**Overhead gantry robot for quartz crucibles**

**Who and why**
- Crucible plants lift large fused-quartz crucibles off pallets by hand hoist, turn them over and set them on a conveyor. Breakages are costly.
- They need an overhead gantry robot that grips, lifts, carries and turns the crucible.
- Built to order, one plant at a time, about 12 a year. Floors are never quite level.

**The work**
- Diameter 700 to 1,000 mm (mostly 914), height 550 to 700 mm, rated payload 120 kg
- Centre of mass within 100 mm of mid-height
- Pick from a 1,000 x 1,000 x 150 mm pallet; set down on a conveyor 900 mm high, up to 3.4 m away
- Turn through 180 degrees
- 600 mm/s across, 300 mm/s up and down, 60 degrees/s in the turn
- Set down within 5 mm

**Care and safety**
- The grip holds at least twice the weight throughout the turn
- No scratches, rust or grease on the quartz
- If power or air fails, the crucible stays held
- Emergency stop and lockable main switch; the plant supplies the fence

**Site**
- Indoors, some quartz dust
- Bay 7.5 m long, ceiling 5 m, concrete slab 250 mm thick
- 400 V three-phase, 5 kW; compressed air at 0.6 MPa
- At most 2,000 kg, for the plants' slabs and cranes
- Wearing parts changed on site with the gantry standing

**Cost**
- Middle of the market: reliability comes before price, but single orders can't carry special tooling.

**Maker**
- A general machine builder with machining, welding, sheet-metal and assembly shops. Castings, forgings, plastics, heat treatment, coating, drives and controls come from outside suppliers.

The designer's answer:

**What the crucible asks for**

The rated crucible weighs 120 x 9.81 = 1,177 N. With its centre of mass 100 mm off the turning axis it needs 118 N m to turn, and about 40 N m more to start. I plan for 200 N m.

On the pallet, the lowest mid-height grip is 150 + 275 = 425 mm above the floor. A 1,000 x 700 mm crucible sweeps a radius of √(500² + 350²) = 610 mm, so to turn over the conveyor its axis must stand above 1,510 mm.

I estimate 390 kg for ram and clamp and 200 kg for the carriage. With the crucible, 710 kg travels and 510 kg is lifted.

**Main choices**

| Choice | Taken | Rejected, and why |
|---|---|---|
| Bridge | One 200 x 300 x 8 box beam, ram in front | Two beams with the ram between: no twist, but a second long beam and rails to set parallel across a gap |
| Grip | One air cylinder, arms geared together | Two cylinders: nothing centres the crucible |
| Turning | One motor on the crossbeam drives both pads | A motor on one arm: the quartz becomes the shaft that turns the other pad |
| Lift | Rack and pinion | Ball screw: a second kind of drive; the rack shares its module and its pinion's tooth count with the travel |

**A beam that sags and twists little**

The columns stand 5,760 mm apart. At mid-span, 7.0 kN bends the beam by PL³/48EI = 1.4 mm (I = 95 x 10⁶ mm⁴). The columns' own 200 x 200 x 8 tube would sag 3.7 mm.

The ram hangs 330 mm in front of the beam's axis. Its 5.0 kN puts 1.65 kN m of torsion in the beam, which moves the lowest grip by about 0.7 mm.

Stubs hold the beam's axis 310 mm in front of the columns' axes, leaving the space behind the beam for the cable tray. The price is a bending moment in the columns. The loaded carriage at one end adds 0.85 x (5.0 x 0.64 + 2.0 x 0.31) = 3.2 kN m to the beam's own share. Over the 2.05 m above the brace this tilts the head by 0.9 mrad, which shifts the lowest grip by 2 mm at most. The shift repeats, so it can be taught. Each brace meets the floor 650 mm in front of its column's axis, almost under the ram's line at 640 mm.

**Holding quartz by friction**

At 0.6 MPa, a 125 mm bore with a 32 mm rod pulls 11,468 mm² x 0.6 x 0.9 = 6.2 kN, or 3.1 kN an arm. Each pad has two urethane-covered rollers 480 mm apart.

- **Upright, 914 mm:** four rollers press with 1.78 kN each. At a friction of 0.5 they hold 3.6 kN, three times the weight.
- **Half turned, 1,000 mm:** the lower rollers cradle the crucible up to 3.15 kN, 2.7 times the weight.

A 100 mm bore with its 25 mm rod would fall to 1.7 times. A regulator lowers the force for lighter crucibles. The rollers turn on ball bearings, so a crucible that stands aside rolls to the middle.

Two racks and an idler move the arms in opposition. At 775 mm below the slide, 3.1 kN bends each welded box arm with 2.4 kN m, which gives about 20 MPa. Two taper roller bearings take the same thrust at each spindle.

**Three servo axes**

| Axis | Needs | Has |
|---|---|---|
| Travel | 710 kg at 2 m/s²: 1.4 kN | 3.2 N m x 15 / 0.03 m x 0.9 = 1.4 kN, and 4 kN peak for rotor and friction; 628 mm/s |
| Lift | 5.0 kN, 150 N m at the pinion, 360 N m peak | 6.4 N m x 30 / 0.03 m x 0.9 = 5.8 kN; reducer 600 N m; 314 mm/s |
| Turn | 200 N m at the pads, 100 N m at the cross shaft | Reducer 130 N m, doubled by 22:44 belts; 60 degrees/s |

Both racks are module 3 with 20-tooth pinions. The lift motor's 15 N m brake is three times the 5 N m that the load puts on it. A splined cross shaft lets the turning drive follow the arms as they open. Each belt pulls 100 N m / 0.056 m = 1.8 kN.

Size 30 rails guide travel and lift, size 25 rails the clamp. A full-speed overrun brings 128 J from the load, 22 J from the rotor and, over the 50 mm stroke of the hydraulic travel buffer, 200 J from the drive: 350 J, against the buffer's 500 J. With the ram low, the blow loads the screws of the carriage's side plates, on which the ram hangs. An elastomer buffer would take 258 J in 27 mm; its force rises to about twice the mean, 19 kN, and brings these screws close to yield. The hydraulic buffer, at an efficiency of 0.8, pushes back with 350 J / (0.05 m x 0.8) = 8.8 kN. Less the drive's 4 kN, a third of the load is left to slow the carriage and ram; the screws are still to be tested under it.

**Twelve a year: cut, weld, then machine**

No piece repays a mould or a casting pattern. Long weldments distort, so beam, ram and crossbeam get seats that are milled after stress relief.

| Pieces | Material | Process and what it asks |
|---|---|---|
| Columns, beam, braces, ram, crossbeam | S235 tube and plate | Sawn, laser-cut, welded; stock left on the seats |
| Carriage plates, slides | S235 plate | Cut, milled, drilled in jigs; dowel holes reamed in matched sets |
| Block spacers | S235 | Laser-cut, ground to the measured gap |
| Rod bracket | S355 | Laser-cut, welded |
| Arms | S235 plate | Laser-cut, welded; seats for the bearing housings bored in line |
| Covers, trays, gutter, cabinet | DC01 sheet | Laser-cut, folded, coated |
| Spindles | C45 | Turned, seats ground in one holding |
| Idler, centring racks | 42CrMo4, bought hardened and tempered | Idler hobbed, racks milled |
| Pad frames, roller cores | Stainless 304 | Milled, laser-cut or sawn; no coating to flake onto the quartz |
| Roller tyres | Urethane, listed as TPU | Cut from cast tube, stretched on |
| Rack guide | Acetal | Milled |

Rails, drive racks, pinions, reducers, motors, ball spline, belts, cylinder, valves, bearings, cable chains and all electrical units are bought.

**Keeping grease off and the load up**

Three bellows and the slides' side plates enclose the clamp's rails, whose blocks are self-lubricating. A pump greases the travel and lift blocks. The lower travel rail lies open above the crucible, so a drip gutter hangs below the carriage's path on four hangers, each welded to the beam by a foot of 50 x 40 mm. It is 155 mm wide, under blocks of 60 mm, and runs the rail's whole 5 m. Eight screws free it for work on the lower blocks.

The clamp valve's centre is vented. When power or air fails, two cross-piloted check valves trap the air in the cylinder. The emergency stop removes motor torque, sets the brakes and cuts the clamp valve's coils.

**Cables and hoses**

The cables leave the cabinet on the far column; with the air hose, they climb inside that column and follow a chain behind the beam to the carriage. A second chain runs down behind the ram, and a small one serves each arm. With the carriage on its buffer, the travel chain's loop passes the near stub by only 65 mm.

**Erection and service**

1. Stand the columns on jack screws, bolt on the braces and then the beam.
2. Level the rails, drill and bond the anchors through the feet, and grout.
3. Build the carriage round the beam, then fit the ram.
4. Bolt on the clamp, which is built on a bench, screw the drip gutter to its hangers, then wire and test.

For a new belt, the spindle draws out inward with its pad and the cross shaft draws out endwise. For work below it, the ram rests on an M20 lock screw.

**Check against the brief**

| Target | Verdict |
|---|---|
| 120 kg; 700 to 1,000 mm | Diameters met: the rollers close on 600 mm and open beyond 1,100 mm. The lift bears 120 kg, with 5.8 kN against 5.0 kN; the grip doesn't yet hold twice that, as below |
| Stations 3.4 m apart | Met: 3.78 m between limit switches |
| Pallet and 900 mm conveyor | Met: grip axis 385 to 1,585 mm between switches; 75 mm clear when the largest crucible turns above the conveyor |
| Speeds, 180 degrees | Met: 628 and 314 mm/s; 60 degrees/s at the motor's rated 3,000 rpm, with nothing in hand |
| Within 5 mm | To be tested; the bending above repeats |
| Twice the weight | Not met, and to be tested; by calculation 2.7 half turned with the full 0.6 MPa at the cylinder, but barely 2 at 45 degrees and less with the centre of mass off the turning axis, where friction must also keep the crucible from tilting. The cylinder needs a larger bore, worked out for the worst angle and the pressure behind the regulator; it will squeeze the quartz harder and load the arms, racks and idler more, which must be checked |
| Clean, unmarked quartz | Not met, and to be tested with the 155 mm gutter under the 60 mm blocks of the greased lower travel rail; the force quartz bears must be proved on scrap. Grease can also run down the lift rails and rack onto the crucible: the ram's foot needs a drip tray. The pads' screws and inner bearing housings aren't stainless and must be made rustproof |
| Held without power or air | Not met until the cylinder has its rod lock; air leakage to be tested |
| Stop and main switch | Fitted; circuit to be tested |
| Bay 7.5 m, ceiling 5 m | Met: 6.1 m, 6.7 m as the cabinet door swings; 4.54 m with the ram up |
| 250 mm slab | Anchors go 170 mm deep; an overrun's 8.8 kN may pull about 17 kN on one, where an elastomer buffer's 19 kN would pull 36 kN; to be tested |
| Uneven floor | The jack screws can raise a foot 10 mm above its drawn 10 mm of grout; each floor must be measured, and a greater fall needs longer screws |
| Quartz dust | Bellows shield the clamp's rails; the travel and lift rails have only their blocks' wipers and the racks lie open, so their life has to be worked out |
| 5 kW, 0.6 MPa | Power met: motors 3.4 kW, 24 V supply 0.24 kW. Air not met: 120 kg takes the full 0.6 MPa at the cylinder, with nothing left for losses on the way; the larger bore must allow for them |
| 2,000 kg | Met: about 1,700 kg, estimated |
| Service in place | Met: belts as above; the carriage is built round the standing beam, so its blocks come off there too |
| Middle price | Not costed; parts and hours must be priced before release |

Two trade-offs must still be put right. The lift has only one brake, so it is tried before the guard is freed. A second, spring-applied brake must hold the ram itself, in case the reducer or pinion breaks; its holding force, its place and its release have to be worked out. The cylinder has no rod lock, so the grip depends on trapped air, which two pressure sensors watch. A spring-applied rod lock must be added, for which the left arm's cable chain has to make room, and the grip that it keeps without air tested.

The model below still lacks five changes: the larger cylinder, its rod lock, the second lift brake, the ram's drip tray and the rustproof screws and housings. We won't release the robot for building until they are in it.

design.py (build123d, millimetres) builds the pieces and their assembly, and ends with product, the parts list, where each made piece names the folder of its shop programs. Its other words: bodies: what moves as one, the first standing still; joins: how the copies of a body hold; joints: a tree, each at 0 in the pose drawn; after: joints that move first; holds_by: the pair that keeps a setting, or hand, or load; loose: taken away before the rest moves; stops: copies that meet at the end of a range; couples: gears, screws, belts and cables; cables: drawn only; order: each copy with the way it comes from, and how far; show: about six seconds of the product at work; stands: false if it is held, hung or bolted down; mounted: what a wall, door or bench holds; slings: cloth or cord fast to two bodies; yearly: how many are made in a year; spec: the ratings, loads, sizes and flows of such a product; turn: leaves its place by turning; drives: what moves each axis; tools: tool points with their payload; tolerances: datums, sizes and fits that matter, by piece. Part 1 of 6:

FILE: design.py
"""Overhead gantry robot that lifts, carries and turns over quartz crucibles."""

import math
from collections import defaultdict
from types import SimpleNamespace as Sizes

from build123d import *


# ---------------------------------------------------------------- axes
TRAVEL, TRAVEL_AT = 4000, 1500  # stroke, and the carriage's place from mid-span
LIFT_UP, LIFT_DOWN = 60, 1190  # on the buffers the open clamp clears the braces and their anchors
CLAMP_STROKE = 400
TURNOVER = 180
PAYLOAD = 120  # kg

# ---------------------------------------------------------------- standard parts
PITCH = {4: 0.7, 5: 0.8, 6: 1, 8: 1.25, 10: 1.5, 12: 1.75, 16: 2, 20: 2.5}  # ISO 261
CORE = {4: 3.3, 5: 4.2, 6: 5, 8: 6.8, 10: 8.5, 12: 10.2, 16: 14, 20: 17.5}
CLEAR = {4: 4.5, 5: 5.5, 6: 6.6, 8: 9, 10: 11, 12: 13.5, 27: 30}  # ISO 273
SINK = {6: (11, 7), 8: (15, 12), 10: (18, 11)}  # counterbores: diameter, depth
CAP_HEAD = {4: (7, 3), 5: (8.5, 4), 6: (10, 5), 8: (13, 6), 10: (16, 8), 12: (18, 10)}  # ISO 4762: diameter, key
BUTTON_HEAD = {4: (7.6, 2.2, 2.5), 5: (9.5, 2.75, 3), 8: (14, 4.4, 5), 10: (17.5, 5.5, 6)}  # ISO 7380: diameter, height, key
HEX_HEAD = {5: (8, 3.5), 12: (18, 7.5), 16: (24, 10), 20: (30, 12.5)}  # ISO 4017: flats, height
WASHER = {12: (13, 24, 2.5), 16: (17, 30, 3), 20: (21, 37, 3)}  # ISO 7089
SHAFT_WASHER = Sizes(d=32, lift_d=42, t=5)
NUT = Sizes(d=20, flats=30, h=18)  # ISO 4032
ROD_NUT = Sizes(d=27, pitch=2, flats=41, h=23.8, thin=13.5)  # ISO 8673 and ISO 8675
LOCK_NUT = {4: (7, 5), 5: (8, 6.2)}  # ISO 10511: flats, height
DOWEL = Sizes(d=8, length=30, deep=15)  # ISO 2338
DATUM = Sizes(d=5, length=16, pitch=400)  # ISO 2338, the row of pins that a master rail is pushed against
LEAD_IN = 0.5
SLIP = 0.04  # taken off a spigot that slides into its bore
PRESS = 0.02  # the interference of a bearing's seat
SHIM = 0.5  # a pack of leaves, picked to within 0.05 on assembly and drawn as one
EARTH_LUG = Sizes(t=1.6, reach=18, barrel=6)  # DIN 46234 with a toothed washer

RAIL30 = Sizes(w=28, h=26, waist=20.5, pitch=80, screw=8, hole=9, head=14, sink=12, top=45, gap=6, block_w=60, block_l=97.4, steel_l=70, holes=40, deep=10, kg_m=4.47)
RAIL25 = Sizes(w=23, h=22, waist=16.6, pitch=60, screw=6, hole=7, head=11, sink=9, top=40, gap=5.5, block_w=48, block_l=84, steel_l=58, holes=35, deep=8, kg_m=3.21)
BLOCK_SPACER = 3  # between each size 30 block and its plate
RACK = Sizes(m=3, side=29, screw_y=10, pitch=125, head=14, sink=9, seat_w=25)
PINION = Sizes(teeth=20, face=30, hub_wall=9, length=54)
PINION_R = RACK.m * PINION.teeth / 2
FELT = Sizes(teeth=14, face=24, pitches=9, axle=20, journal=12, play=0.2, head=3, reach=44, screw=35, fitting=14)  # greases a rack, so many pitches from its pinion
RACK_TO_PINION = RACK.side - RACK.m + PINION_R  # from the rack's back
BACKLASH = 0.2
PINION_KEY = Sizes(w=8, h=7, length=50, shaft=4, hub=3.3)  # DIN 6885
PULLEY_KEY = Sizes(w=12, h=8, length=36, shaft=5, hub=3.3)
HUB_KEY = Sizes(w=10, h=8, length=28, shaft=5, hub=3.3)
MOTOR_KEY = Sizes(w=6, h=6, length=25, shaft=3.5, hub=2.8, z=-25)
TRAVEL_REDUCER = Sizes(d=115, flange=130, flange_t=15, circle=150, screw=8, pilot=90, pilot_h=5, length=150, shaft=25, neck=35, bearing=62, shoulder=15, reach=68,
                       key=PINION_KEY, sun=17.9, sun_reach=88)
LIFT_REDUCER = Sizes(d=140, flange=142, flange_t=15, circle=165, screw=10, pilot=130, pilot_h=15, length=150, shaft=32, neck=55, bearing=100, shoulder=18, reach=71,
                     key=Sizes(w=10, h=8, length=50, shaft=5, hub=3.3), sun=17.9, sun_reach=88)
ANGLE_REDUCER = Sizes(cube=90, flange=(130, 100), flange_t=10, holes=(114, 76), neck=64, length=160, sun=20, sun_reach=122.8)
SHRINK_DISC = Sizes(bore=30, d=60, t=21, x=48, circle=44, screws=7)  # closes the hollow output to a press fit on the spline shaft
TRAVEL_MOTOR = Sizes(frame=100, pilot=95, circle=115, screw=8, flange_t=12, shaft=19, reach=40, pinch=6, pinch_x=14, stack=85, brake=45, encoder=35, ratio=15, keyed=False)
LIFT_MOTOR = Sizes(**{**vars(TRAVEL_MOTOR), "stack": 130, "ratio": 30, "keyed": True})
TURN_MOTOR = Sizes(frame=60, pilot=50, circle=70, screw=5, flange_t=8, shaft=14, reach=30, pinch=4, pinch_x=10.5, stack=75, brake=35, encoder=28, ratio=150, keyed=False)
PINCH_DEPTH = 14  # from a motor's face to the screw that clamps its shaft
SOCKET = Sizes(d=22, out=18, aside=14)  # the keyed plugs of a motor
BUFFER = Sizes(d=50, h=40, screw=10, stud=13)
TRAVEL_BUFFER = Sizes(screw=42, pitch=1.5, tail=150, flats=50, nut=10, front=15, rod=15, face=32, head=12, h=80, out=45)  # out: from the beam; the rod sinks in by 50
EYE_BOLT = Sizes(screw=16, stud=27, collar=35, collar_h=12, eye=35, wire=14, z=33)  # DIN 580
SENSOR = Sizes(d=12, length=72, flats=17, nut=4, gap=2)  # IEC 60947-5-2, M12 x 1
TAPER = Sizes(bore=40, d=80, t=19.75, cone=18, cup=16, race=(64.8, 72.7))  # ISO 355, 30208
IDLER_BEARING = Sizes(bore=25, d=52, t=15)  # ISO 15, 6205
END_BEARING = Sizes(bore=20, d=32, t=7)  # ISO 15, 6804
ROLLER_BEARING = Sizes(bore=17, d=35, t=10, shoulder=30, play=0.05)  # ISO 15, 6003, sealed
ROLLER_RING = Sizes(bore=17.25, d=22, t=2)  # bears on the inner ring alone
SEAL = Sizes(d=62, t=7, over=0.3, lip=0.8)  # DIN 3760
CABLE_GAP = 6.5  # from a bundle's middle to each of its four cables
BIG_BUSH = Sizes(hole=40, bore=4, lanes=12, rim=48, length=10)
SMALL_BUSH = Sizes(hole=16, bore=10, lanes=0, rim=21, length=8)
BARB = 1.5  # the lip behind a grommet's hole

# ---------------------------------------------------------------- columns and braces
COLUMN_X = 2880
COLUMN = Sizes(w=200, wall=8, length=2730)
FOOT = Sizes(w=280, d=350, t=20, anchors=(200, 280), hole=26, jacks=(100, 300), jack_length=40, drain=30)  # hole: 3 of play each way round an anchor
GROUT = Sizes(t=10, rim=10)  # the gap in which the jack screws plumb a column and level the rails
FOOT_TOP = GROUT.t + FOOT.t
FOOT_GUSSET = Sizes(w=36, h=360, t=10)
HEAD = Sizes(w=250, front=-310, back=180, t=20, bolt_x=80, bolt_y=(-275, -150, 145), hole=20, way=130)  # hole: 2 of play each way round a bolt
HEAD_GUSSET = Sizes(w=185, h=170, t=10)
GUSSET_TOE = 10
BRACE = Sizes(w=120, d=80, wall=5, lean=37, z=720)  # z: where its axis meets the brace plate
BRACE_PLATE = Sizes(w=200, h=210, t=15, z=705, bolts=(160, 156))
BRACE_FOOT = Sizes(w=260, holes=196)
ANCHOR_PROUD = 75  # of a stud that is bonded in the floor
VENT = 6
HEAD_Z = FOOT_TOP + COLUMN.length
BRACE_Y = -COLUMN.w / 2 - 2 * BRACE_PLATE.t
BRACE_LENGTH = (BRACE.z - FOOT_TOP) / math.cos(math.radians(BRACE.lean))
BRACE_FOOT_Y = BRACE_Y - BRACE_LENGTH * math.sin(math.radians(BRACE.lean))
RISER = Sizes(x=-25, y=30, power_z=1120, signal_z=1200, air_z=970, lead_y=60, out_y=-140, out_z=-65, hand_z=1160, stub_hand=(-70, -30))  # cable way up the far column
TIE_BAR = Sizes(w=8, h=20, length=170, x=-42)  # the hanging cables are tied to it
BOND = Sizes(y=50, column_z=2650, stub_z=-80, feed_z=30, beam_z=-20, tray_x=900, tray_y=-110)  # the frame's earth screws, each on a masked spot
AIR_UNIT = Sizes(w=110, h=60, d=60, z=700)
DUMP_VALVE = Sizes(w=80, h=50, d=60, z=840, coil=35)

# ---------------------------------------------------------------- beam (from its own axis)
BEAM = Sizes(w=200, h=300, wall=8, length=6000, y=-310)
BEAM_Z = HEAD_Z + 2 * HEAD.t + BEAM.h / 2
STUB_LENGTH = COLUMN.w / 2 - BEAM.y - BEAM.w / 2
CAP = Sizes(t=5, inset=5)
RIB = Sizes(t=8, play=0.5, window=(100, 180))
X_RAIL = Sizes(length=5000, y=-40, seat_w=50, seat_t=12, blocks=400)
X_RACK = Sizes(teeth=450, behind=378, y=20, seat_t=15, pins=4)  # behind: teeth left of the pinion; pins: screws to each dowel
STOP = Sizes(w=90, h=75, reach=85, t=15, z=35, gusset=65, gusset_t=12, rib=34)  # reach: of the travel stops
CAM = Sizes(length=150, w=16, h=30, travel=110, lift=25)  # trips a limit switch a braking distance ahead of the buffer
TRAY = Sizes(length=1950, w=310, h=70, t=2.5, r=3, joint=710, y=305, arms=1500, screws=240)
TRAY_X = {s: TRAY.joint + s * (TRAY.length / 2 + 1) for s in (1, -1)}
TRAY_ARM = Sizes(w=50, t=12, root=20, tip=445)
DUCT = Sizes(length=1200, w=130, h=40, t=2, r=2, x=-2150, z=-85)
GUTTER = Sizes(length=2500, w=155, h=30, t=2, r=2, back=10, z=-304, hangers=1700, screws=24, screw_z=15)  # each half; it clears the carriage's cover by 12
GUTTER_HANGER = Sizes(w=50, t=8, h=150, foot=40)

# ---------------------------------------------------------------- carriage (from the beam's axis)
PLATE_T = 25
COVER = Sizes(w=660, front=-465, back=-117, low=-262, high=278, t=1.5, r=6, ear=35, ear_z=250, ear_tip=6, roof=-170, screw_z=(-180, -110, 110, 180), slot=(-90, 65))
COVER_OPENING = Sizes(front=-415, left=-165, right=150, roof_left=-205, roof_right=245)
BACK = Sizes(w=COVER.w - 2 * COVER.t, h=BEAM.h + 2 * (X_RAIL.seat_t + RAIL30.top + BLOCK_SPACER), y=-140, window=(230, 280), screw_x=(45, 130, 215), dowel_x=265)
BACK_MID = BACK.y + PLATE_T / 2
TOP = Sizes(w=580, back=150, drive_x=-170, sensor_x=265, sensor_y=2)
BOTTOM = Sizes(back=0, tongue_w=70, tongue=-240, buffer_y=-220)
CHEEK = Sizes(front=-430, cut=(95, 125), screw_z=(35, 105, 175), dowel_z=140, sensor_z=40)
STRIKER = Sizes(w=40, h=80, screws=44)  # widens the back plate's edge to the buffer's whole face
LOCK_SCREW = Sizes(y=-10, length=80, back=2, lug=(45, 25, 60))  # wound 39 in under the ram's lug, it holds the ram for service
X_PINION_Y = X_RACK.y + RACK_TO_PINION
STOP_X = {s: s * (TRAVEL / 2 + w / 2 + TRAVEL_BUFFER.h) for s, w in ((1, COVER.w), (-1, BACK.w))}  # back plate and striker take the blow, on the right through the cover
SHELF = Sizes(t=6, left=-170, neck=0, right=200, w=150, root=90, screws=((30, 120), (100, 120), (170, 120)), earth=(110, 255))
JUNCTION = Sizes(w=200, h=120, d=70, x=-40, gland=20, lift_x=-40, ram_x=25)
LUBRICATOR = Sizes(w=70, h=50, d=40, at=(100, 35), outlets=6)
CHAIN_ANGLE = Sizes(w=55, h=100, t=6, length=110, z=195, screw_x=32, screw_z=(155, 190))

# ---------------------------------------------------------------- ram (from the middle of its foot)
RAM = Sizes(w=200, d=150, wall=6, y=-330, z=2520)
RAM_FLANGE = Sizes(w=280, d=230, t=20, bolt_x=(60, 120), bolt_y=95, dowel_x=122, dowel_y=-20, window=(150, 120))
RAM_LID = Sizes(t=15, inset=4, hole=18)  # hole: clears the eye bolt's tip
STOP_BAR = Sizes(w=400, d=90, t=25, y=20, screws=(130, 40))
Z_RAIL = Sizes(length=1800, y=43, seat_w=44, seat_t=12, start=30, blocks=300)
Z_RACK = Sizes(teeth=150, behind=12, y=-63, pins=5)
Z_CAM_Y = -45
RAM_DROP = BEAM_Z - RAM.z
RAM_TOP = RAM_DROP + BACK.h / 2 + BUFFER.h + LIFT_DOWN
RAM_LENGTH = RAM_TOP - RAM_LID.t - RAM_FLANGE.t
RAM_PORT_Z = 50
HAND_HOLE = Sizes(d=110, z=190, cover=140, screws=110)  # reaches the turn motor's plugs, and the cables in the far column and stub
CHEEK_X = RAM.w / 2 + Z_RAIL.seat_t + RAIL30.top + BLOCK_SPACER
CHEEK_MID = CHEEK_X + PLATE_T / 2
Z_PINION_Y = RAM.y + Z_RACK.y + RACK_TO_PINION
X_SWITCH_DEPTH = (BACK.h - BEAM.h) / 2 + PLATE_T - CAM.h - SENSOR.gap
Z_SWITCH_DEPTH = CHEEK_X - RAM.w / 2 + PLATE_T - CAM.h - SENSOR.gap

# ---------------------------------------------------------------- crossbeam (from the middle of its rail plane)
CROSS = Sizes(length=1900, w=50, h=100, wall=4, y=85, seat_w=30, seat_t=10)
PAD = Sizes(t=24.5, window=94, notch=(150, 44), shim_w=16)
DECK = Sizes(w=194, t=6, earth=(170, 50))
END = Sizes(t=12, plug_t=12, play=0.3, screws=50, relief=27, float=0.5, plug_weld=6, plug_welds=66)
G_RAIL_LENGTH = 1840
CROSS_TOP = CROSS.seat_t + CROSS.h
CROSS_MID = CROSS.seat_t + CROSS.h / 2
CROSS_FACE = -CROSS.y - CROSS.w / 2
DECK_LENGTH = (CROSS.length - RAM_FLANGE.w) / 2
DECK_TOP = CROSS_TOP + DECK.t
BRIDGE = Sizes(w=100, t=15, seat=3)
BRIDGE_D = 2 * CROSS.y - CROSS.seat_w
BRIDGE_Z = CROSS.seat_t - BRIDGE.t
IDLER = Sizes(m=2, teeth=40, face=24, z=-38, lip=2.5, lip_d=46)
CIRCLIP = Sizes(groove=55, slot=2.15, t=2, w=4.7, gap=7.6)  # DIN 472
IDLER_R = IDLER.m * IDLER.teeth / 2
IDLER_SEAT = IDLER.face - IDLER.lip - IDLER_BEARING.t
AXLE_D = 32
G_RACK = Sizes(side=20, start=-44, length=750, gaps=(-6, 72), screw_x=645, screws=6, screw_pitch=20, screw_y=50, shoe=5)
G_RACK_BACK = IDLER_R - IDLER.m + G_RACK.side
GUIDE = Sizes(w=100, d=138, h=32, web=7, play=0.15, screws=(84, 56))  # the screws' heads lie between the racks and beside the idler
BELLOWS = Sizes(w=228, h=57, top=-1, fold=14, pitch=18, cloth=1, frame=2, stiffener=0.5, play=0.2)

# ---------------------------------------------------------------- slides and arms (the right one; the left is turned half round)
SLIDE = Sizes(inner=580, outer=868, w=228, t=20, block_x=(625, 823), edge_x=(625, 665, 720, 775, 823), dowel_x=(592, 856), arm_x=(735, 765, 795), arm_y=49)
SLIDE_Z = -RAIL25.top - SLIDE.t
SKIRT = Sizes(h=58, t=3)
ARM = Sizes(inner=790, outer=920, w=140, length=880, side_t=5, web_t=6, top_t=19.5, root=715, knee=750, knee_z=-455, step=3, floor_t=10, floor_screws=90, floor_play=1, eye_z=-655, port_z=-50)
ARM_INSIDE = ARM.w - 2 * ARM.side_t
ARM_SIGHT = Sizes(x=855, w=6, length=75, holes=((834, 31), (834, -31), (820, 26), (820, 4), (838, 535)))  # a slot and holes in each side; heights from the pad axis
ARM_DRAIN = Sizes(d=10, x=-45, pitch=60)
HATCH = Sizes(w=130, h=240, t=1.5, r=1.5, z=-585, studs=96, stud_h=35, window=(70, 110), window_z=-610, lap=10)
SHAFT_Z = 65  # the splined cross shaft
PAD_DROP = 900  # suits the belt's length
PAD_Z = SHAFT_Z - PAD_DROP
SPLINE = Sizes(d=25, groove=4, nut=47, nut_l=71, pilot=28, ring=66, ring_l=48, flange=86, flange_t=8, circle=76, pulley_circle=38)
NUT_BRACKET = Sizes(x=765, w=80, foot=64, top=41, waist=45, screws=36)
BELT = Sizes(pitch=8, w=36, teeth=260, back=1.55, land=0.69, deep=3.2, upper=22, lower=44)  # ISO 13050, 8M
PULLEY = Sizes(x=810, length=42, flange_t=2, rim=3)
BELT_X = PULLEY.x + PULLEY.length / 2
BELT_WINDOW = (46, 82)
TENSIONER = Sizes(d=85, y=16, rise=270, post=36, slot=(6, 21))  # the slot takes up 6 mm of belt
JACK = Sizes(w=30, t=15, nose=15, tail=38, lug_y=-47, lug_t=12, screw=6, deep=26)  # draws the tension post along its slot
HOUSING = Sizes(flange=128, flange_t=10, spigot=92, play=0.1, circle=110, nose=2)
CONE_X = (807, 898)  # the backs of the two cones
COLLAR_D = 48
HUB = Sizes(x=746, w=140, h=124, t=30, bore=32, screw_y=40, dowel_y=58, sight_y=52, sight=14, cap=76, cap_t=10, cap_screws=42)
BOW = Sizes(t=8, w=50, finger=22, knuckle=715, heel=(762, 274), post=(748, 258), post_d=10)
ROLLER = Sizes(x=624, y=240, d=60, length=120, core=42, grip=2)

# ---------------------------------------------------------------- clamp cylinder and its air
REED = Sizes(w=20, length=28, top=12, screw=4, screw_at=-9)  # clip on a tie rod, set by a grub screw
CYLINDER = Sizes(bore=125, barrel=133, cap=140, cap_l=33, length=522, ties=110, tie=12, tie_in=12, collar=60, collar_l=34, rod=32, neck=50, thread=54, x=0, z=45)  # rod M27 x 2, ports G1/2
CYLINDER_FOOT = Sizes(w=80, h=160, t=10, axis=88, screw_x=50, screws=60, bore=62)  # DIN 1029 angle; all heads clear its R13 root, which is left out
CYLINDER_PAD = Sizes(w=80, h=88, t=16)
CYLINDER_Y = CROSS_FACE - CYLINDER_PAD.t - CYLINDER_FOOT.axis
COUPLING = Sizes(x=470, d=62, socket=38, body=60, stud=46)
DRIVE_CHEEK = Sizes(t=15, h=148, flat=40, slope=150)
LUG = Sizes(x=585, t=20, reach=120, low=-24, high=85, gusset=90, gusset_t=10)
PILOT = Sizes(x=6, high=16)  # a check valve's two small ports
PRESSURE = Sizes(d=20, length=55, z=19, face=13, thread=9.73, pitch=0.907, deep=7)  # ISO 228 G1/8, on the cylinder's side of each check valve
VALVE = Sizes(w=120, h=60, d=50, at=(350, -45), port_z=34, ports=30)
REGULATOR = Sizes(w=50, h=60, d=55, at=(235, 55))
SENSOR_BOX = Sizes(w=90, h=50, d=28, at=(465, 50), ports=10)
EAR = Sizes(w=14, t=3)  # the fixing lugs of bought boxes

# ---------------------------------------------------------------- cable chains
CHAIN_FOOT = Sizes(length=40, t=3, ear=9)
X_CHAIN = Sizes(w=110, h=40, pitch=62, side=6, fixed_x=-1100, moving_x=150, run=600)  # with the carriage at its buffer, the loop has rolled to 65 from the near stub
Z_CHAIN = Sizes(w=45, h=30, pitch=42, side=5, r=75, x=60, y=130, moving_z=275, fixed_z=210, spare=100)  # bends its cables to 8.5 diameters or more
G_CHAIN = Sizes(w=30, h=20, pitch=28, side=4, r=45, y=-158, x=665, run=160, slope=24)
CHAIN_TAB = Sizes(t=5, root=-60, tip=-194, screw_y=(-70, -87))

# ---------------------------------------------------------------- cabinet (x toward the column, y up, z out of its back)
CABINET = Sizes(w=600, h=850, d=244, t=2, r=2, x=50, z=1435, screw_z=(60, 110), gland_x=(90, 140), gland_z=50)
STRAP = Sizes(w=60, t=6, length=200, z=8)  # spreads the load of the screws in the column
STRAP_Y = CABINET.h / 2 - CABINET.t - STRAP.w / 2
GASKET = Sizes(w=15, t=6, fitted=4, lap=6.5)
DOOR_LAP = 12  # its rim reaches round the cabinet's
DOOR = Sizes(w=CABINET.w + 2 * DOOR_LAP, h=CABINET.h + 2 * DOOR_LAP, rim=28, z=CABINET.d + GASKET.fitted + CABINET.t)
PANEL = Sizes(w=540, h=790, t=5, stud=16, stud_h=18, studs=(500, 750), earth=(210, -370))
HINGE = Sizes(h=50, leaf=22, t=6, barrel=12, y=200, screws=30, screw_z=14, bar=15, swing=169)
HINGE_Z = DOOR.z - DOOR.rim
LOCK = Sizes(x=260, hole=19, shroud=14, barrel=12, square=8, cam_t=3, bevel=2.5, catch_z=210)
CATCH = Sizes(w=15, t=5, length=30, ramp=60)  # ramp: the mitre of its ends, which draw the door shut
EARTH_BOSS = Sizes(d=12, h=10, wall=(-120, 190), door=(-265, 100))
FAN = Sizes(w=120, t=38, flange=5, bore=116, hub=54, screws=105, y=335, z=110)
VENT_FILTER = Sizes(w=130, t=10, slot=5, pitch=9)
PANEL_HOLE = 22.5  # IEC 60947-5-1
ISOLATOR_AT, STOP_BUTTON_AT, START_BUTTON_AT = (-205, 120), (100, 160), (170, 160)  # on the outer side wall
ISOLATOR_BLOCK, STOP_BLOCK = (54, 70), (40, 52)  # side and depth behind the wall
GEAR = {  # what the panel carries
    "Travel drive": Sizes(w=70, h=170, d=170, at=(160, -50)),
    "Turn drive": Sizes(w=55, h=170, d=150, at=(70, -50)),
    "Lift drive": Sizes(w=90, h=170, d=170, at=(-30, -50)),
    "Braking resistor": Sizes(w=40, h=170, d=60, at=(-125, -50)),
    "Mains filter": Sizes(w=60, h=170, d=70, at=(-210, -50)),
    "Breaker": Sizes(w=54, h=90, d=70, at=(-210, 140)),
    "Contactors": Sizes(w=110, h=80, d=90, at=(-70, 140)),
    "Power supply": Sizes(w=60, h=120, d=110, at=(-190, 310)),
    "Controller": Sizes(w=180, h=100, d=80, at=(0, 310)),
    "Safety relay": Sizes(w=68, h=100, d=110, at=(160, 310)),
    "Terminals": Sizes(w=120, h=30, d=45, at=(115, -360)),
    "Signal terminals": Sizes(w=100, h=30, d=45, at=(-60, -360)),
    "Circuit protector": Sizes(w=108, h=90, d=80, at=(80, 140)),
}
PANEL_Z = CABINET.t + PANEL.stud_h + PANEL.t

# ---------------------------------------------------------------- the work
CRUCIBLE = Sizes(d=914, h=700, wall=15, shoulder=120, crown=50)
PALLET = Sizes(w=1000, h=150, board=20, plank=95, planks=8)
GRIP = round(ROLLER.x - math.sqrt(((CRUCIBLE.d + ROLLER.d) / 2) ** 2 - ROLLER.y**2))

PX, NX, PY, NY, PZ, NZ = (1, 0, 0), (-1, 0, 0), (0, 1, 0), (0, -1, 0), (0, 0, 1), (0, 0, -1)
ABOVE, BELOW = (Align.CENTER, Align.CENTER, Align.MIN), (Align.CENTER, Align.CENTER, Align.MAX)
BOTH = (1, -1)


# ================================================================ patterns
def grid(dx, dy, x=0, y=0):
    return [(x + i * dx / 2, y + j * dy / 2) for i in BOTH for j in BOTH]


def ring(d, count, start=0):
    return [(d / 2 * math.cos(a), d / 2 * math.sin(a)) for a in (math.radians(start + 360 * k / count) for k in range(count))]


def row(length, pitch, y=0):
    count = int((length - 30) // pitch) + 1
    return [((k - (count - 1) / 2) * pitch, y) for k in range(count)]


def level(points, z):
    return [(x, y, z) for x, y in points]


def facing(points, way):
    """A place at each point, with its z axis along way."""
    return [Plane(point, z_dir=way).location for point in points]


def ears(unit, x=0, y=0, upright=False):
    if upright:
        return [(x, y + s * (unit.h + EAR.w) / 2) for s in BOTH]
    return [(x + s * (unit.w + EAR.w) / 2, y) for s in BOTH]


def rack_length(rack):
    return rack.teeth * math.pi * RACK.m


def rack_pins(rack, y=0):
    return [(x + RACK.pitch / 2, y) for x, _ in row(rack_length(rack), RACK.pitch)[:-1:rack.pins]]


def datum_pins(rail):
    return row(rail.length, DATUM.pitch, (RAIL30.w + DATUM.d) / 2)


def along(path, s, aside=0):
    """The point and heading s along a path of (length, turn) legs that leaves the origin toward +x; aside is to the left."""
    x = y = heading = 0
    for k, (length, turn) in enumerate(path):
        part = s if k == len(path) - 1 else min(s, length)
        swing = math.radians(turn) * part / length
        chord = 2 * part / swing * math.sin(swing / 2) if swing else part
        x, y = x + chord * math.cos(heading + swing / 2), y + chord * math.sin(heading + swing / 2)
        heading, s = heading + swing, s - part
    return x - aside * math.sin(heading), y + aside * math.cos(heading), math.degrees(heading)


def bend(radius, turn):
    return radius * math.radians(abs(turn)), turn


def total(path):
    return sum(length for length, _ in path)


def stepped(*steps, bore=False):
    """A turned contour (diameter, z) through steps (diameter, length), with a lead-in on every outside corner."""
    way, z, points = -1 if bore else 1, 0, []
    for k, (d, length) in enumerate(steps):
        free = [not 0 <= n < len(steps) or way * (d - steps[n][0]) > 2 * LEAD_IN for n in (k - 1, k + 1)]
        points += [(d - way * 2 * LEAD_IN, z), (d, z + LEAD_IN)] if free[0] else [(d, z)]
        z += length
        points += [(d, z - LEAD_IN), (d - way * 2 * LEAD_IN, z)] if free[1] else [(d, z)]
    return points


def roller_bore(length):
    """A seat for a ball bearing at each end."""
    seat = (ROLLER_BEARING.d - PRESS, ROLLER_BEARING.t + ROLLER_BEARING.play)
    return stepped(seat, (ROLLER_BEARING.shoulder, length - 2 * seat[1]), seat, bore=True)


def belt_run():
    """Where the belt's pitch line starts, and its legs round the lower pulley (at the origin), the tension roller and the upper pulley."""
    wheels = [(0, 0, BELT.lower * BELT.pitch / math.tau), (TENSIONER.y, TENSIONER.rise, -TENSIONER.d / 2 - BELT.back), (0, PAD_DROP, BELT.upper * BELT.pitch / math.tau)]
    spans = []
    for (x0, y0, r0), (x1, y1, r1) in zip(wheels, wheels[1:] + wheels[:1]):
        apart = math.hypot(x1 - x0, y1 - y0)
        spans.append((math.degrees(math.atan2(y1 - y0, x1 - x0) - math.asin((r1 - r0) / apart)), math.sqrt(apart**2 - (r1 - r0) ** 2), r1))
    path = []
    for (heading, length, r), (onward, _, _) in zip(spans, spans[1:] + spans[:1]):
        path += [(length, 0), bend(abs(r), (onward - heading) % 360 - 360 * (r < 0))]
    return Rot(0, 0, spans[0][0]) * Pos(0, -wheels[0][2]), path


BELT_START, BELT_PATH = belt_run()
X_CHAIN_Z = (-BEAM.h / 2 + TRAY.t + X_CHAIN.h / 2, BACK.h / 2 + PLATE_T + SHELF.t + X_CHAIN.h / 2)
X_CHAIN_PATH = [(TRAVEL_AT + X_CHAIN.moving_x + X_CHAIN.run - X_CHAIN.fixed_x, 0), bend((X_CHAIN_Z[1] - X_CHAIN_Z[0]) / 2, 180), (X_CHAIN.run, 0)]
Z_CHAIN_RUN = LIFT_DOWN / 2 + Z_CHAIN.spare
Z_CHAIN_PATH = [(Z_CHAIN_RUN, 0), bend(Z_CHAIN.r, 180), (Z_CHAIN_RUN + RAM_DROP + Z_CHAIN.fixed_z - Z_CHAIN.moving_z, 0)]
Z_CHAIN_BACK = Z_CHAIN.x + 2 * Z_CHAIN.r + Z_CHAIN.h / 2
CHAIN_GUIDE = Sizes(w=95, t=5, length=1200, below=10)
G_CHAIN_Z = (SLIDE_Z - CHAIN_TAB.t - G_CHAIN.h / 2, DECK_TOP + CHAIN_TAB.t + G_CHAIN.h / 2)
G_CHAIN_CLIMB = (G_CHAIN_Z[1] - G_CHAIN_Z[0] - 2 * G_CHAIN.r) / math.sin(math.radians(G_CHAIN.slope))
G_CHAIN_PATH = [(G_CHAIN.run, 0), bend(G_CHAIN.r, 180 - G_CHAIN.slope), (G_CHAIN_CLIMB, 0), bend(G_CHAIN.r, G_CHAIN.slope), (CHAIN_FOOT.length, 0)]
TAB_X = (G_CHAIN.x + CHAIN_FOOT.length / 2, G_CHAIN.x + along(G_CHAIN_PATH, total(G_CHAIN_PATH))[0] + CHAIN_FOOT.length / 2)


def chain_ears(chain):
    return [s * (chain.w / 2 + CHAIN_FOOT.ear) for s in BOTH]


HEAD_BOLTS = [(s * HEAD.bolt_x, y) for s in BOTH for y in HEAD.bolt_y]
BRACE_ANCHORS = [(s * BRACE_FOOT.holes / 2, -s * BRACE_FOOT.holes / 2) for s in BOTH]
TRAY_SCREWS = grid(TRAY.arms, TRAY.screws)
GUTTER_SCREW_X = [(i * GUTTER.hangers + j * GUTTER.screws) / 2 for i in BOTH for j in BOTH]
X_BLOCK_SCREWS = [p for s in BOTH for p in grid(RAIL30.holes, RAIL30.holes, s * X_RAIL.blocks / 2, X_RAIL.y)]
Z_BLOCK_SCREWS = [p for s in BOTH for p in grid(RAIL30.holes, RAIL30.holes, RAM.y + Z_RAIL.y, s * Z_RAIL.blocks / 2)]
G_BLOCK_SCREWS = [p for x in SLIDE.block_x for s in BOTH for p in grid(RAIL25.holes, RAIL25.holes, x, s * CROSS.y)]
EDGE_SCREWS = [(s * x, BACK_MID) for x in BACK.screw_x for s in BOTH]
EDGE_DOWELS = [(s * BACK.dowel_x, BACK_MID) for s in BOTH]
CHEEK_SCREW_Z = [s * z for z in CHEEK.screw_z for s in BOTH]
ANGLE_SCREWS = [(Z_CHAIN_BACK + CHAIN_ANGLE.screw_x, z) for z in CHAIN_ANGLE.screw_z]
STRIKER_SCREWS = grid(BACK.w - STRIKER.w, STRIKER.screws, 0, STOP.z)
FELT_AT = (FELT.pitches * math.pi * RACK.m, RACK.m * FELT.teeth / 2 - PINION_R)  # from the pinion
RAM_BOLTS = [p for x in RAM_FLANGE.bolt_x for p in grid(2 * x, 2 * RAM_FLANGE.bolt_y)]
RAM_DOWELS = [(s * RAM_FLANGE.dowel_x, RAM_FLANGE.dowel_y) for s in BOTH]
ARM_SCREWS = [(x, s * SLIDE.arm_y) for x in SLIDE.arm_x for s in BOTH]
ARM_DOWELS = [(x, 0) for x in SLIDE.arm_x[::2]]
BRACKET_DOWEL = (NUT_BRACKET.x + PLATE_T / 2, 0)
SHOE_SCREW_X = [(k - (G_RACK.screws - 1) / 2) * G_RACK.screw_pitch for k in range(G_RACK.screws)]
G_RACK_SCREWS = [(G_RACK.screw_x + x, G_RACK.screw_y) for x in SHOE_SCREW_X]
HOUSING_SCREWS = ring(HOUSING.circle, 6, 30)
BOW_SCREWS = [(HUB.x + HUB.t / 2, k * HUB.screw_y) for k in (-1, 0, 1)]
BOW_DOWELS = [(HUB.x + HUB.t / 2, s * HUB.dowel_y) for s in BOTH]
POSTS = [(BOW.post[0], s * BOW.post[1]) for s in BOTH]
ROLLERS = [(ROLLER.x, s * ROLLER.y) for s in BOTH]
DECK_SCREWS = [p for unit in (VALVE, REGULATOR, SENSOR_BOX) for p in ears(unit, *unit.at)]
GEAR_SCREWS = [p for unit in GEAR.values() for p in ears(unit, *unit.at, upright=True)]
CABINET_SCREWS = [(s * STRAP_Y, z) for s in BOTH for z in CABINET.screw_z]
HINGE_SCREW_Y = [i * HINGE.y + j * HINGE.screws / 2 for i in BOTH for j in BOTH]

# Turned pieces: the outside contour, and the bore's.
SPINDLE_X = HUB.x + 1
SPINDLE_TAIL = TAPER.bore - SLIP / 2  # g6: the pulley, the spacer and the outer cone slide off for a new belt
SPINDLE = stepped((HUB.bore - SLIP, HUB.t - 1), (TAPER.bore + PRESS, CONE_X[0] - HUB.x - HUB.t), (COLLAR_D, PULLEY.x - CONE_X[0]), (SPINDLE_TAIL, CONE_X[1] + TAPER.cone - PULLEY.x)), []
INNER_HOUSING_X = ARM.inner - HOUSING.flange_t - HOUSING.nose
SEAL_ROOM = CONE_X[0] - TAPER.t - INNER_HOUSING_X
INNER_HOUSING = (stepped((HOUSING.spigot, HOUSING.nose), (HOUSING.flange, HOUSING.flange_t), (HOUSING.spigot - HOUSING.play, SEAL_ROOM + TAPER.cup + 1 - HOUSING.nose - HOUSING.flange_t)),
                 stepped((SEAL.d, SEAL_ROOM), (TAPER.d - PRESS, TAPER.cup + 1), bore=True))
OUTER_HOUSING_X = CONE_X[1] + TAPER.t - TAPER.cup - 1
OUTER_FLANGE_X = ARM.outer + SHIM
OUTER_HOUSING = (stepped((HOUSING.spigot - HOUSING.play, OUTER_FLANGE_X - OUTER_HOUSING_X), (HOUSING.flange, HOUSING.flange_t)),
                 stepped((TAPER.d - PRESS, TAPER.cup + 1), (SEAL.d, OUTER_FLANGE_X + HOUSING.flange_t - CONE_X[1] - TAPER.t), bore=True))
SPACER_LENGTH = CONE_X[1] - PULLEY.x - PULLEY.length
SPACER = stepped((COLLAR_D, SPACER_LENGTH)), stepped((TAPER.bore + 0.2, SPACER_LENGTH), bore=True)
AXLE_Z = IDLER.z + IDLER_SEAT + LEAD_IN
AXLE_LENGTH = BRIDGE_Z + BRIDGE.seat - AXLE_Z
AXLE = stepped((IDLER_BEARING.bore + PRESS / 2, IDLER_BEARING.t - LEAD_IN), (AXLE_D - SLIP, AXLE_LENGTH - IDLER_BEARING.t + LEAD_IN)), [(CLEAR[10], 0), (CLEAR[10], AXLE_LENGTH)]
IDLER_BLANK = ([(2 * (IDLER_R + IDLER.m), z) for z in (0, IDLER.face)], stepped((IDLER_BEARING.d - PRESS, IDLER.face - IDLER.lip), (IDLER.lip_d, IDLER.lip), bore=True))
TENSION_JOURNAL = PULLEY.length + 2 * (ROLLER_RING.t - ROLLER_BEARING.play)
TENSION_X = BELT_X - TENSION_JOURNAL / 2
TENSION_POST = stepped((ROLLER_BEARING.bore - SLIP / 2, TENSION_JOURNAL), (TENSIONER.post, ARM.outer - ARM.web_t - TENSION_X - TENSION_JOURNAL)), []
TENSION_ROLLER = stepped((TENSIONER.d, PULLEY.length)), roller_bore(PULLEY.length)
TENSION_GAP = PULLEY.length - 2 * (ROLLER_BEARING.t + ROLLER_BEARING.play)
TENSION_SLEEVE = stepped((ROLLER_RING.d, TENSION_GAP)), [(ROLLER_RING.bore, 0), (ROLLER_RING.bore, TENSION_GAP)]
ROLLER_CORE = stepped((ROLLER.core, ROLLER.length)), roller_bore(ROLLER.length)
ROLLER_JOURNAL = (ROLLER_BEARING.bore - SLIP / 2, ROLLER_RING.t + ROLLER_BEARING.t + ROLLER_BEARING.play)
ROLLER_AXLE = stepped(ROLLER_JOURNAL, (ROLLER_RING.d, HUB.h - 2 * ROLLER_JOURNAL[1]), ROLLER_JOURNAL), []


# ================================================================ features
def drill(points, out, d, depth):
    """Holes from points on a face that looks along out."""
    with Locations(*facing(points, out)):
        Cylinder(d / 2, depth, align=BELOW, mode=Mode.SUBTRACT)


def tap_blind(points, out, d, depth):
    drill(points, out, d, depth)
    drill(points, out, CORE[d], depth + 3 * PITCH[d])


def counterbore(points, out, screw, depth):
    drill(points, out, CLEAR[screw], depth)
    drill(points, out, *SINK[screw])


def bore(point, out, d, depth):
    """A seat with a lead-in at its mouth."""
    drill([point], out, d, depth)
    with Locations(*facing([point], out)):
        Cone(d / 2, d / 2 + LEAD_IN, LEAD_IN, align=BELOW, mode=Mode.SUBTRACT)


def boss(points, out, d, height):
    with Locations(*facing(points, out)):
        Cylinder(d / 2, height, align=ABOVE)


def disc(d, z0, z1, mode=Mode.ADD):
    with Locations((0, 0, z0)):
        Cylinder(d / 2, z1 - z0, align=ABOVE, mode=mode)


def hexagon(flats, z0, z1, mode=Mode.ADD):
    with BuildSketch(Plane.XY.offset(z0)) as outline:
        RegularPolygon(flats / 2, 6, major_radius=False)
    extrude(outline.sketch, z1 - z0, mode=mode)


def hub_keyway(key, d, length):
    Box(d / 2 + key.hub, key.w, length, align=(Align.MIN, Align.CENTER, Align.MIN), mode=Mode.SUBTRACT)


def shaft_keyway(key, d, z, length, side=1):
    with BuildSketch(Plane.YZ.offset(side * (d / 2 - key.shaft))) as slot:
        with Locations((0, z)):
            SlotOverall(length, key.w, rotation=90)
    extrude(slot.sketch, side * key.shaft, mode=Mode.SUBTRACT)


def hand_hole(y, z):
    """In the wall of a column or stub that looks toward -x."""
    drill([(-COLUMN.w / 2, y, z)], NX, HAND_HOLE.d, COLUMN.wall)
    drill([(-COLUMN.w / 2, *at) for at in grid(HAND_HOLE.screws, HAND_HOLE.screws, y, z)], NX, 5, COLUMN.wall)


def outline(plane, *corners):
    """A closed polygon, wound so that it extrudes along the plane's normal."""
    area = sum(a[0] * b[1] - a[1] * b[0] for a, b in zip(corners, corners[1:] + corners[:1]))
    with BuildSketch(plane) as shape:
        Polygon(*(corners if area > 0 else corners[::-1]), align=None)
    return shape.sketch


def hollow_section(plane, w, h, wall):
    """EN 10219: the corner radius is twice the wall."""
    with BuildSketch(plane) as section:
        RectangleRounded(w, h, 2 * wall)
        RectangleRounded(w - 2 * wall, h - 2 * wall, wall, mode=Mode.SUBTRACT)
    return section.sketch


def channel_section(plane, w, h, t, r):
    with BuildSketch(plane) as section:
        with Locations((0, h)):
            RectangleRounded(w, 2 * h, r + t)
            RectangleRounded(w - 2 * t, 2 * (h - t), r, mode=Mode.SUBTRACT)
            Rectangle(w, h, align=(Align.CENTER, Align.MIN), mode=Mode.SUBTRACT)
    return section.sketch


def angle_section(w, h, t):
    return outline(Plane.XY, (0, 0), (w, 0), (w, t), (t, t), (t, h), (0, h))


def gear_section(m, teeth):
    """Involute teeth of 20 degrees, one of them on +x."""
    r, pressure = m * teeth / 2, math.radians(20)
    base, root, tip = r * math.cos(pressure), r - 1.25 * m, r + m
    radii = [max(base, root) + (tip - max(base, root)) * k / 4 for k in range(5)]

    def flank(radius, tooth, side):
        roll = math.acos(min(1, base / radius))
        half = (math.pi * m / 2 - BACKLASH) / (2 * r) + math.tan(pressure) - pressure - math.tan(roll) + roll
        angle = math.tau * tooth / teeth + side * half
        return radius * math.cos(angle), radius * math.sin(angle)

    with BuildSketch() as section:
        with BuildLine():
            for k in range(teeth):
                for side in BOTH:
                    Spline(*[flank(radius, k, side) for radius in radii])
                    if base > root:
                        Line(flank(root, k, side), flank(base, k, side))
                ThreePointArc(flank(tip, k, -1), flank(tip, k, 0), flank(tip, k, 1))
                ThreePointArc(flank(root, k, 1), flank(root, k + 0.5, 0), flank(root, k + 1, -1))
        make_face()
    return section.sketch


def rack_gaps(m, gaps, pitch_y, up):
    """The corners of tooth gaps centred on each x; up is the way that the teeth point along y."""
    slope, quarter = math.tan(math.radians(20)), math.pi * m / 4
    return [(x + side * (quarter + rise * slope), pitch_y + up * rise) for x in gaps for side, rise in ((-1, m), (-1, -1.25 * m), (1, -1.25 * m), (1, m))]


def turn(outside, inside):
    inside = inside or [(0, outside[0][1]), (0, outside[-1][1])]
    revolve(outline(Plane.XZ, *[(d / 2, z) for d, z in outside + inside[::-1]]), Axis.Z)


def gusset(w, h, t):
    with BuildPart() as plate:
        extrude(outline(Plane.XZ, (0, 0), (w, 0), (w, GUSSET_TOE), (GUSSET_TOE, h), (0, h)), t / 2, both=True)
    return plate.part


def seat(length, w, t, holes, screw, pins=(), pin=None):
    # A strip that carries a rail or rack, milled flat on the stress-relieved weldment. Pins reamed in line stand for a shoulder
    with BuildPart() as strip:
        Box(length, w, t, align=BELOW)
        drill(level(holes, 0), PZ, screw, t)
        if pins:
            drill(level(pins, 0), PZ, pin.d, t)
    return strip.part


def pan(w, h, depth, t, r):
    """A sheet with four flanges that rise from z = 0."""
    extrude(channel_section(Plane.XZ, w, depth, t, r), h / 2 - t - r, both=True)
    extrude(channel_section(Plane.YZ, h, depth, t, r), w / 2 - t - r, both=True)


# ================================================================ columns and braces
def make_near_column():
    with BuildPart() as column:
        extrude(hollow_section(Plane.XY, COLUMN.w, COLUMN.w, COLUMN.wall), COLUMN.length)
        drill([(-COLUMN.w / 2, BOND.y, BOND.column_z - FOOT_TOP)], NX, 5, COLUMN.wall)
    return column.part


def make_far_column():
    face = COLUMN.w / 2
    with BuildPart() as column:
        extrude(hollow_section(Plane.XY, COLUMN.w, COLUMN.w, COLUMN.wall), COLUMN.length)
        drill([(-COLUMN.w / 2, BOND.y, BOND.column_z - FOOT_TOP)], NX, 5, COLUMN.wall)
        drill([(RISER.x, face, z - FOOT_TOP) for z in (RISER.power_z, RISER.signal_z)], PY, BIG_BUSH.hole, COLUMN.wall)
        drill([(CABINET.x - z, face, CABINET.z + y - FOOT_TOP) for y, z in CABINET_SCREWS], PY, 8, COLUMN.wall)
        drill([(-face, y, RISER.air_z - FOOT_TOP) for y in (-RISER.y - CABLE_GAP, RISER.lead_y)], NX, SMALL_BUSH.hole, COLUMN.wall)
        drill([(-face, y, unit.z - FOOT_TOP) for unit in (AIR_UNIT, DUMP_VALVE) for y, _ in ears(unit)], NX, 5, COLUMN.wall)
        hand_hole(0, RISER.hand_z - FOOT_TOP)
    return column.part


def make_foot_plate():
    with BuildPart() as plate:
        with BuildSketch():
            RectangleRounded(FOOT.w, FOOT.d, 10)
            Circle(FOOT.drain / 2, mode=Mode.SUBTRACT)
        extrude(amount=FOOT.t)
        drill(level(grid(*FOOT.anchors), FOOT.t), PZ, FOOT.hole, FOOT.t)
        drill(level(grid(*FOOT.jacks), FOOT.t), PZ, 16, FOOT.t)
    return plate.part


def make_foot_gusset():
    return gusset(FOOT_GUSSET.w, FOOT_GUSSET.h, FOOT_GUSSET.t)


def make_head_gusset():
    return gusset(HEAD_GUSSET.w, HEAD_GUSSET.h, HEAD_GUSSET.t)


def head_outline():
    with BuildSketch() as shape:
        with Locations((0, (HEAD.front + HEAD.back) / 2)):
            RectangleRounded(HEAD.w, HEAD.back - HEAD.front, 10)
        Circle(HEAD.way / 2, mode=Mode.SUBTRACT)
    return shape.sketch


def make_head_plate():
    with BuildPart() as plate:
        extrude(head_outline(), HEAD.t)
        drill(level(HEAD_BOLTS, HEAD.t), PZ, HEAD.hole, HEAD.t)
    return plate.part


def make_stub_plate():
    with BuildPart() as plate:
        extrude(head_outline(), HEAD.t)
        drill(level(HEAD_BOLTS, HEAD.t), PZ, 16, HEAD.t)
    return plate.part


def brace_flange(hole):
    with BuildPart() as plate:
        with BuildSketch():
            RectangleRounded(BRACE_PLATE.w, BRACE_PLATE.h, 8)
        extrude(amount=BRACE_PLATE.t)
        drill(level(grid(*BRACE_PLATE.bolts), BRACE_PLATE.t), PZ, hole, BRACE_PLATE.t)
    return plate.part


def make_brace_pad():
    return brace_flange(12)


def make_brace_plate():
    return brace_flange(CLEAR[12])


def make_brace():
    with BuildPart() as brace:
        extrude(hollow_section(Plane.XY.offset(-BRACE.d), BRACE.w, BRACE.d, BRACE.wall), BRACE_LENGTH + 2 * BRACE.d)
        split(bisect_by=Plane.XY.rotated((BRACE.lean, 0, 0)), keep=Keep.TOP)
        split(bisect_by=Plane(Pos(0, 0, BRACE_LENGTH) * Rot(BRACE.lean - 90, 0, 0)), keep=Keep.BOTTOM)
    return brace.part


def make_brace_foot():
    with BuildPart() as plate:
        with BuildSketch():
            RectangleRounded(BRACE_FOOT.w, BRACE_FOOT.w, 10)
            Circle(FOOT.drain / 2, mode=Mode.SUBTRACT)
        extrude(amount=FOOT.t)
        drill(level(grid(BRACE_FOOT.holes, BRACE_FOOT.holes), FOOT.t), PZ, FOOT.hole, FOOT.t)
    return plate.part


# ================================================================ beam
def make_beam():
    with BuildPart() as beam:
        extrude(hollow_section(Plane.YZ, BEAM.w, BEAM.h, BEAM.wall), BEAM.length / 2, both=True)
        drill([(TRAY_X[s] - s * BOND.tray_x, BEAM.w / 2, BOND.beam_z) for s in BOTH], PY, 5, BEAM.wall)
    return beam.part


def make_near_stub():
    with BuildPart() as stub:
        extrude(hollow_section(Plane.XZ.offset(-COLUMN.w / 2), BEAM.w, BEAM.h, BEAM.wall), STUB_LENGTH)
        drill([(-BEAM.w / 2, BOND.y, BOND.stub_z)], NX, 5, BEAM.wall)
    return stub.part


def make_far_stub():
    with BuildPart() as stub:
        extrude(hollow_section(Plane.XZ.offset(-COLUMN.w / 2), BEAM.w, BEAM.h, BEAM.wall), STUB_LENGTH)
        drill([(-BEAM.w / 2, BOND.y, BOND.stub_z)], NX, 5, BEAM.wall)
        drill([(BEAM.w / 2, RISER.out_y - RISER.y, BOND.feed_z)], PX, 5, BEAM.wall)
        drill([((HAND_HOLE.d - HEAD.way) / 2, 0, -BEAM.h / 2)], NZ, HAND_HOLE.d, BEAM.wall)
        hand_hole(*RISER.stub_hand)
        drill([(BEAM.w / 2, RISER.out_y + s * RISER.y, RISER.out_z) for s in BOTH], PX, BIG_BUSH.hole, BEAM.wall)
    return stub.part


def make_tie_bar():
    with BuildPart() as bar:
        Box(TIE_BAR.w, TIE_BAR.length, TIE_BAR.h, align=ABOVE)
    return bar.part


def make_beam_cap():
    with BuildPart() as cap:
        with BuildSketch():
            RectangleRounded(BEAM.w - 2 * CAP.inset, BEAM.h - 2 * CAP.inset, 2 * BEAM.wall - CAP.inset)
            with Locations((0, 3 * BEAM.wall - BEAM.h / 2)):
                Circle(VENT / 2, mode=Mode.SUBTRACT)
        extrude(amount=CAP.t)
    return cap.part


def make_beam_rib():
    inset = 2 * (BEAM.wall + RIB.play)
    with BuildPart() as rib:
        with BuildSketch():
            RectangleRounded(BEAM.w - inset, BEAM.h - inset, 2 * BEAM.wall)
            RectangleRounded(*RIB.window, 30, mode=Mode.SUBTRACT)
        extrude(amount=RIB.t)
    return rib.part


def make_beam_rail_seat():
    return seat(X_RAIL.length, X_RAIL.seat_w, X_RAIL.seat_t, row(X_RAIL.length, RAIL30.pitch), RAIL30.screw, datum_pins(X_RAIL), DATUM)


def make_beam_rack_seat():
    return seat(round(rack_length(X_RACK), -1), RACK.seat_w, X_RACK.seat_t, row(rack_length(X_RACK), RACK.pitch), 8, rack_pins(X_RACK), DOWEL)


def make_stop_plate():
    with BuildPart() as plate:
        Box(STOP.w, STOP.h, STOP.t, align=(Align.CENTER, Align.MIN, Align.MAX))
        fillet(plate.edges().filter_by(Axis.Z).group_by(Axis.Y)[-1], 6)
    return plate.part


def make_travel_stop():
    with BuildPart() as plate:
        Box(STOP.w, STOP.reach, STOP.t, align=(Align.CENTER, Align.MIN, Align.MAX))
        fillet(plate.edges().filter_by(Axis.Z).group_by(Axis.Y)[-1], 6)
        drill([(0, TRAVEL_BUFFER.out, 0)], PZ, TRAVEL_BUFFER.screw, STOP.t)
    return plate.part


def make_stop_gusset():
    return gusset(STOP.gusset, STOP.gusset, STOP.gusset_t)


def make_limit_cam():
    with BuildPart() as cam:
        Box(CAM.length, CAM.w, CAM.h, align=ABOVE)
    return cam.part


def make_tray_arm():
    with BuildPart() as arm:
        with Locations((0, TRAY_ARM.root - TRAY.y)):
            Box(TRAY_ARM.w, TRAY_ARM.tip - TRAY_ARM.root, TRAY_ARM.t, align=(Align.CENTER, Align.MIN, Align.MAX))
        drill([(0, s * TRAY.screws / 2, 0) for s in BOTH], PZ, 8, TRAY_ARM.t)
    return arm.part


def tray_body(side):
    extrude(channel_section(Plane.YZ, TRAY.w, TRAY.h, TRAY.t, TRAY.r), TRAY.length / 2, both=True)
    drill(level(TRAY_SCREWS, 0), NZ, CLEAR[10], TRAY.t)  # wide, for the welded arms
    drill([(-side * BOND.tray_x, BOND.tray_y, 0)], NZ, CLEAR[5], TRAY.t)


def make_near_tray():
    with BuildPart() as tray:
        tray_body(1)
    return tray.part


def make_far_tray():
    with BuildPart() as tray:
        tray_body(-1)
        drill([(X_CHAIN.fixed_x + CHAIN_FOOT.length / 2 - TRAY_X[-1], y - BEAM.y - TRAY.y, 0) for y in chain_ears(X_CHAIN)], NZ, CLEAR[5], TRAY.t)
    return tray.part


def make_cable_duct():
    with BuildPart() as duct:
        extrude(channel_section(Plane.YZ, DUCT.w, DUCT.h, DUCT.t, DUCT.r), DUCT.length / 2, both=True)
    return duct.part


def make_gutter_hanger():
    with BuildPart() as hanger:
        Box(GUTTER_HANGER.w, GUTTER_HANGER.t, GUTTER_HANGER.h, align=(Align.CENTER, Align.MIN, Align.MAX))
        Box(GUTTER_HANGER.w, GUTTER_HANGER.foot, GUTTER_HANGER.t, align=(Align.CENTER, Align.MIN, Align.MAX))
        drill([(s * GUTTER.screws / 2, 0, BEAM.h / 2 + GUTTER.z + GUTTER.screw_z) for s in BOTH], NY, 5, GUTTER_HANGER.t)
    return hanger.part


def make_gutter():
    with BuildPart() as gutter:
        extrude(channel_section(Plane.YZ, GUTTER.w, GUTTER.h, GUTTER.t, GUTTER.r), GUTTER.length / 2, both=True)
        drill([(x, GUTTER.w / 2, GUTTER.screw_z) for x in GUTTER_SCREW_X], PY, CLEAR[5], GUTTER.t)
    return gutter.part


def make_gutter_end():
    with BuildPart() as end:
        Box(GUTTER.t, GUTTER.w, GUTTER.h, align=(Align.MIN, Align.CENTER, Align.MIN))
    return end.part

# ================================================================ carriage
def make_back_plate():
    face = PLATE_T / 2
    with BuildPart() as plate:
        with BuildSketch(Plane.XZ):
            Rectangle(BACK.w, BACK.h)
            RectangleRounded(*BACK.window, 40, mode=Mode.SUBTRACT)
        extrude(amount=face, both=True)
        for s in BOTH:
            tap_blind([(x, 0, s * BACK.h / 2) for x, _ in EDGE_SCREWS], (0, 0, s), 10, 24)
            drill([(x, 0, s * BACK.h / 2) for x, _ in EDGE_DOWELS], (0, 0, s), DOWEL.d, DOWEL.deep + 2)
            tap_blind([(s * BACK.w / 2, 0, z) for z in COVER.screw_z], (s, 0, 0), 5, 13)
            drill([(s * CHEEK_MID, face, z) for z in CHEEK_SCREW_Z], PY, CLEAR[10], PLATE_T)
            drill([(s * CHEEK_MID, face, k * CHEEK.dowel_z) for k in BOTH], PY, DOWEL.d, PLATE_T)
        tap_blind([(x, -face, z) for x, z in ANGLE_SCREWS], NY, 6, 16)
        drill([(x, -face, z) for x, z in STRIKER_SCREWS], NY, 12, PLATE_T)
    return plate.part


def make_striker():
    with BuildPart() as block:
        Box(STRIKER.w, STRIKER.w, STRIKER.h)
        drill([(0, -STRIKER.w / 2, s * STRIKER.screws / 2) for s in BOTH], NY, CLEAR[12], STRIKER.w)
    return block.part


def make_block_spacer():
    """Each is ground to the gap that is measured at its block, so that the two opposed rails aren't strained."""
    with BuildPart() as spacer:
        with BuildSketch():
            RectangleRounded(RAIL30.steel_l, RAIL30.block_w - 2, 3)
        extrude(amount=BLOCK_SPACER)
        drill(level(grid(RAIL30.holes, RAIL30.holes), BLOCK_SPACER), PZ, CLEAR[RAIL30.screw], BLOCK_SPACER)
    return spacer.part


def block_plate_holes(face, out):
    counterbore(level(X_BLOCK_SCREWS, face), out, RAIL30.screw, PLATE_T)
    drill(level(EDGE_SCREWS, face), out, CLEAR[10], PLATE_T)
    drill(level(EDGE_DOWELS, face), out, DOWEL.d, PLATE_T)
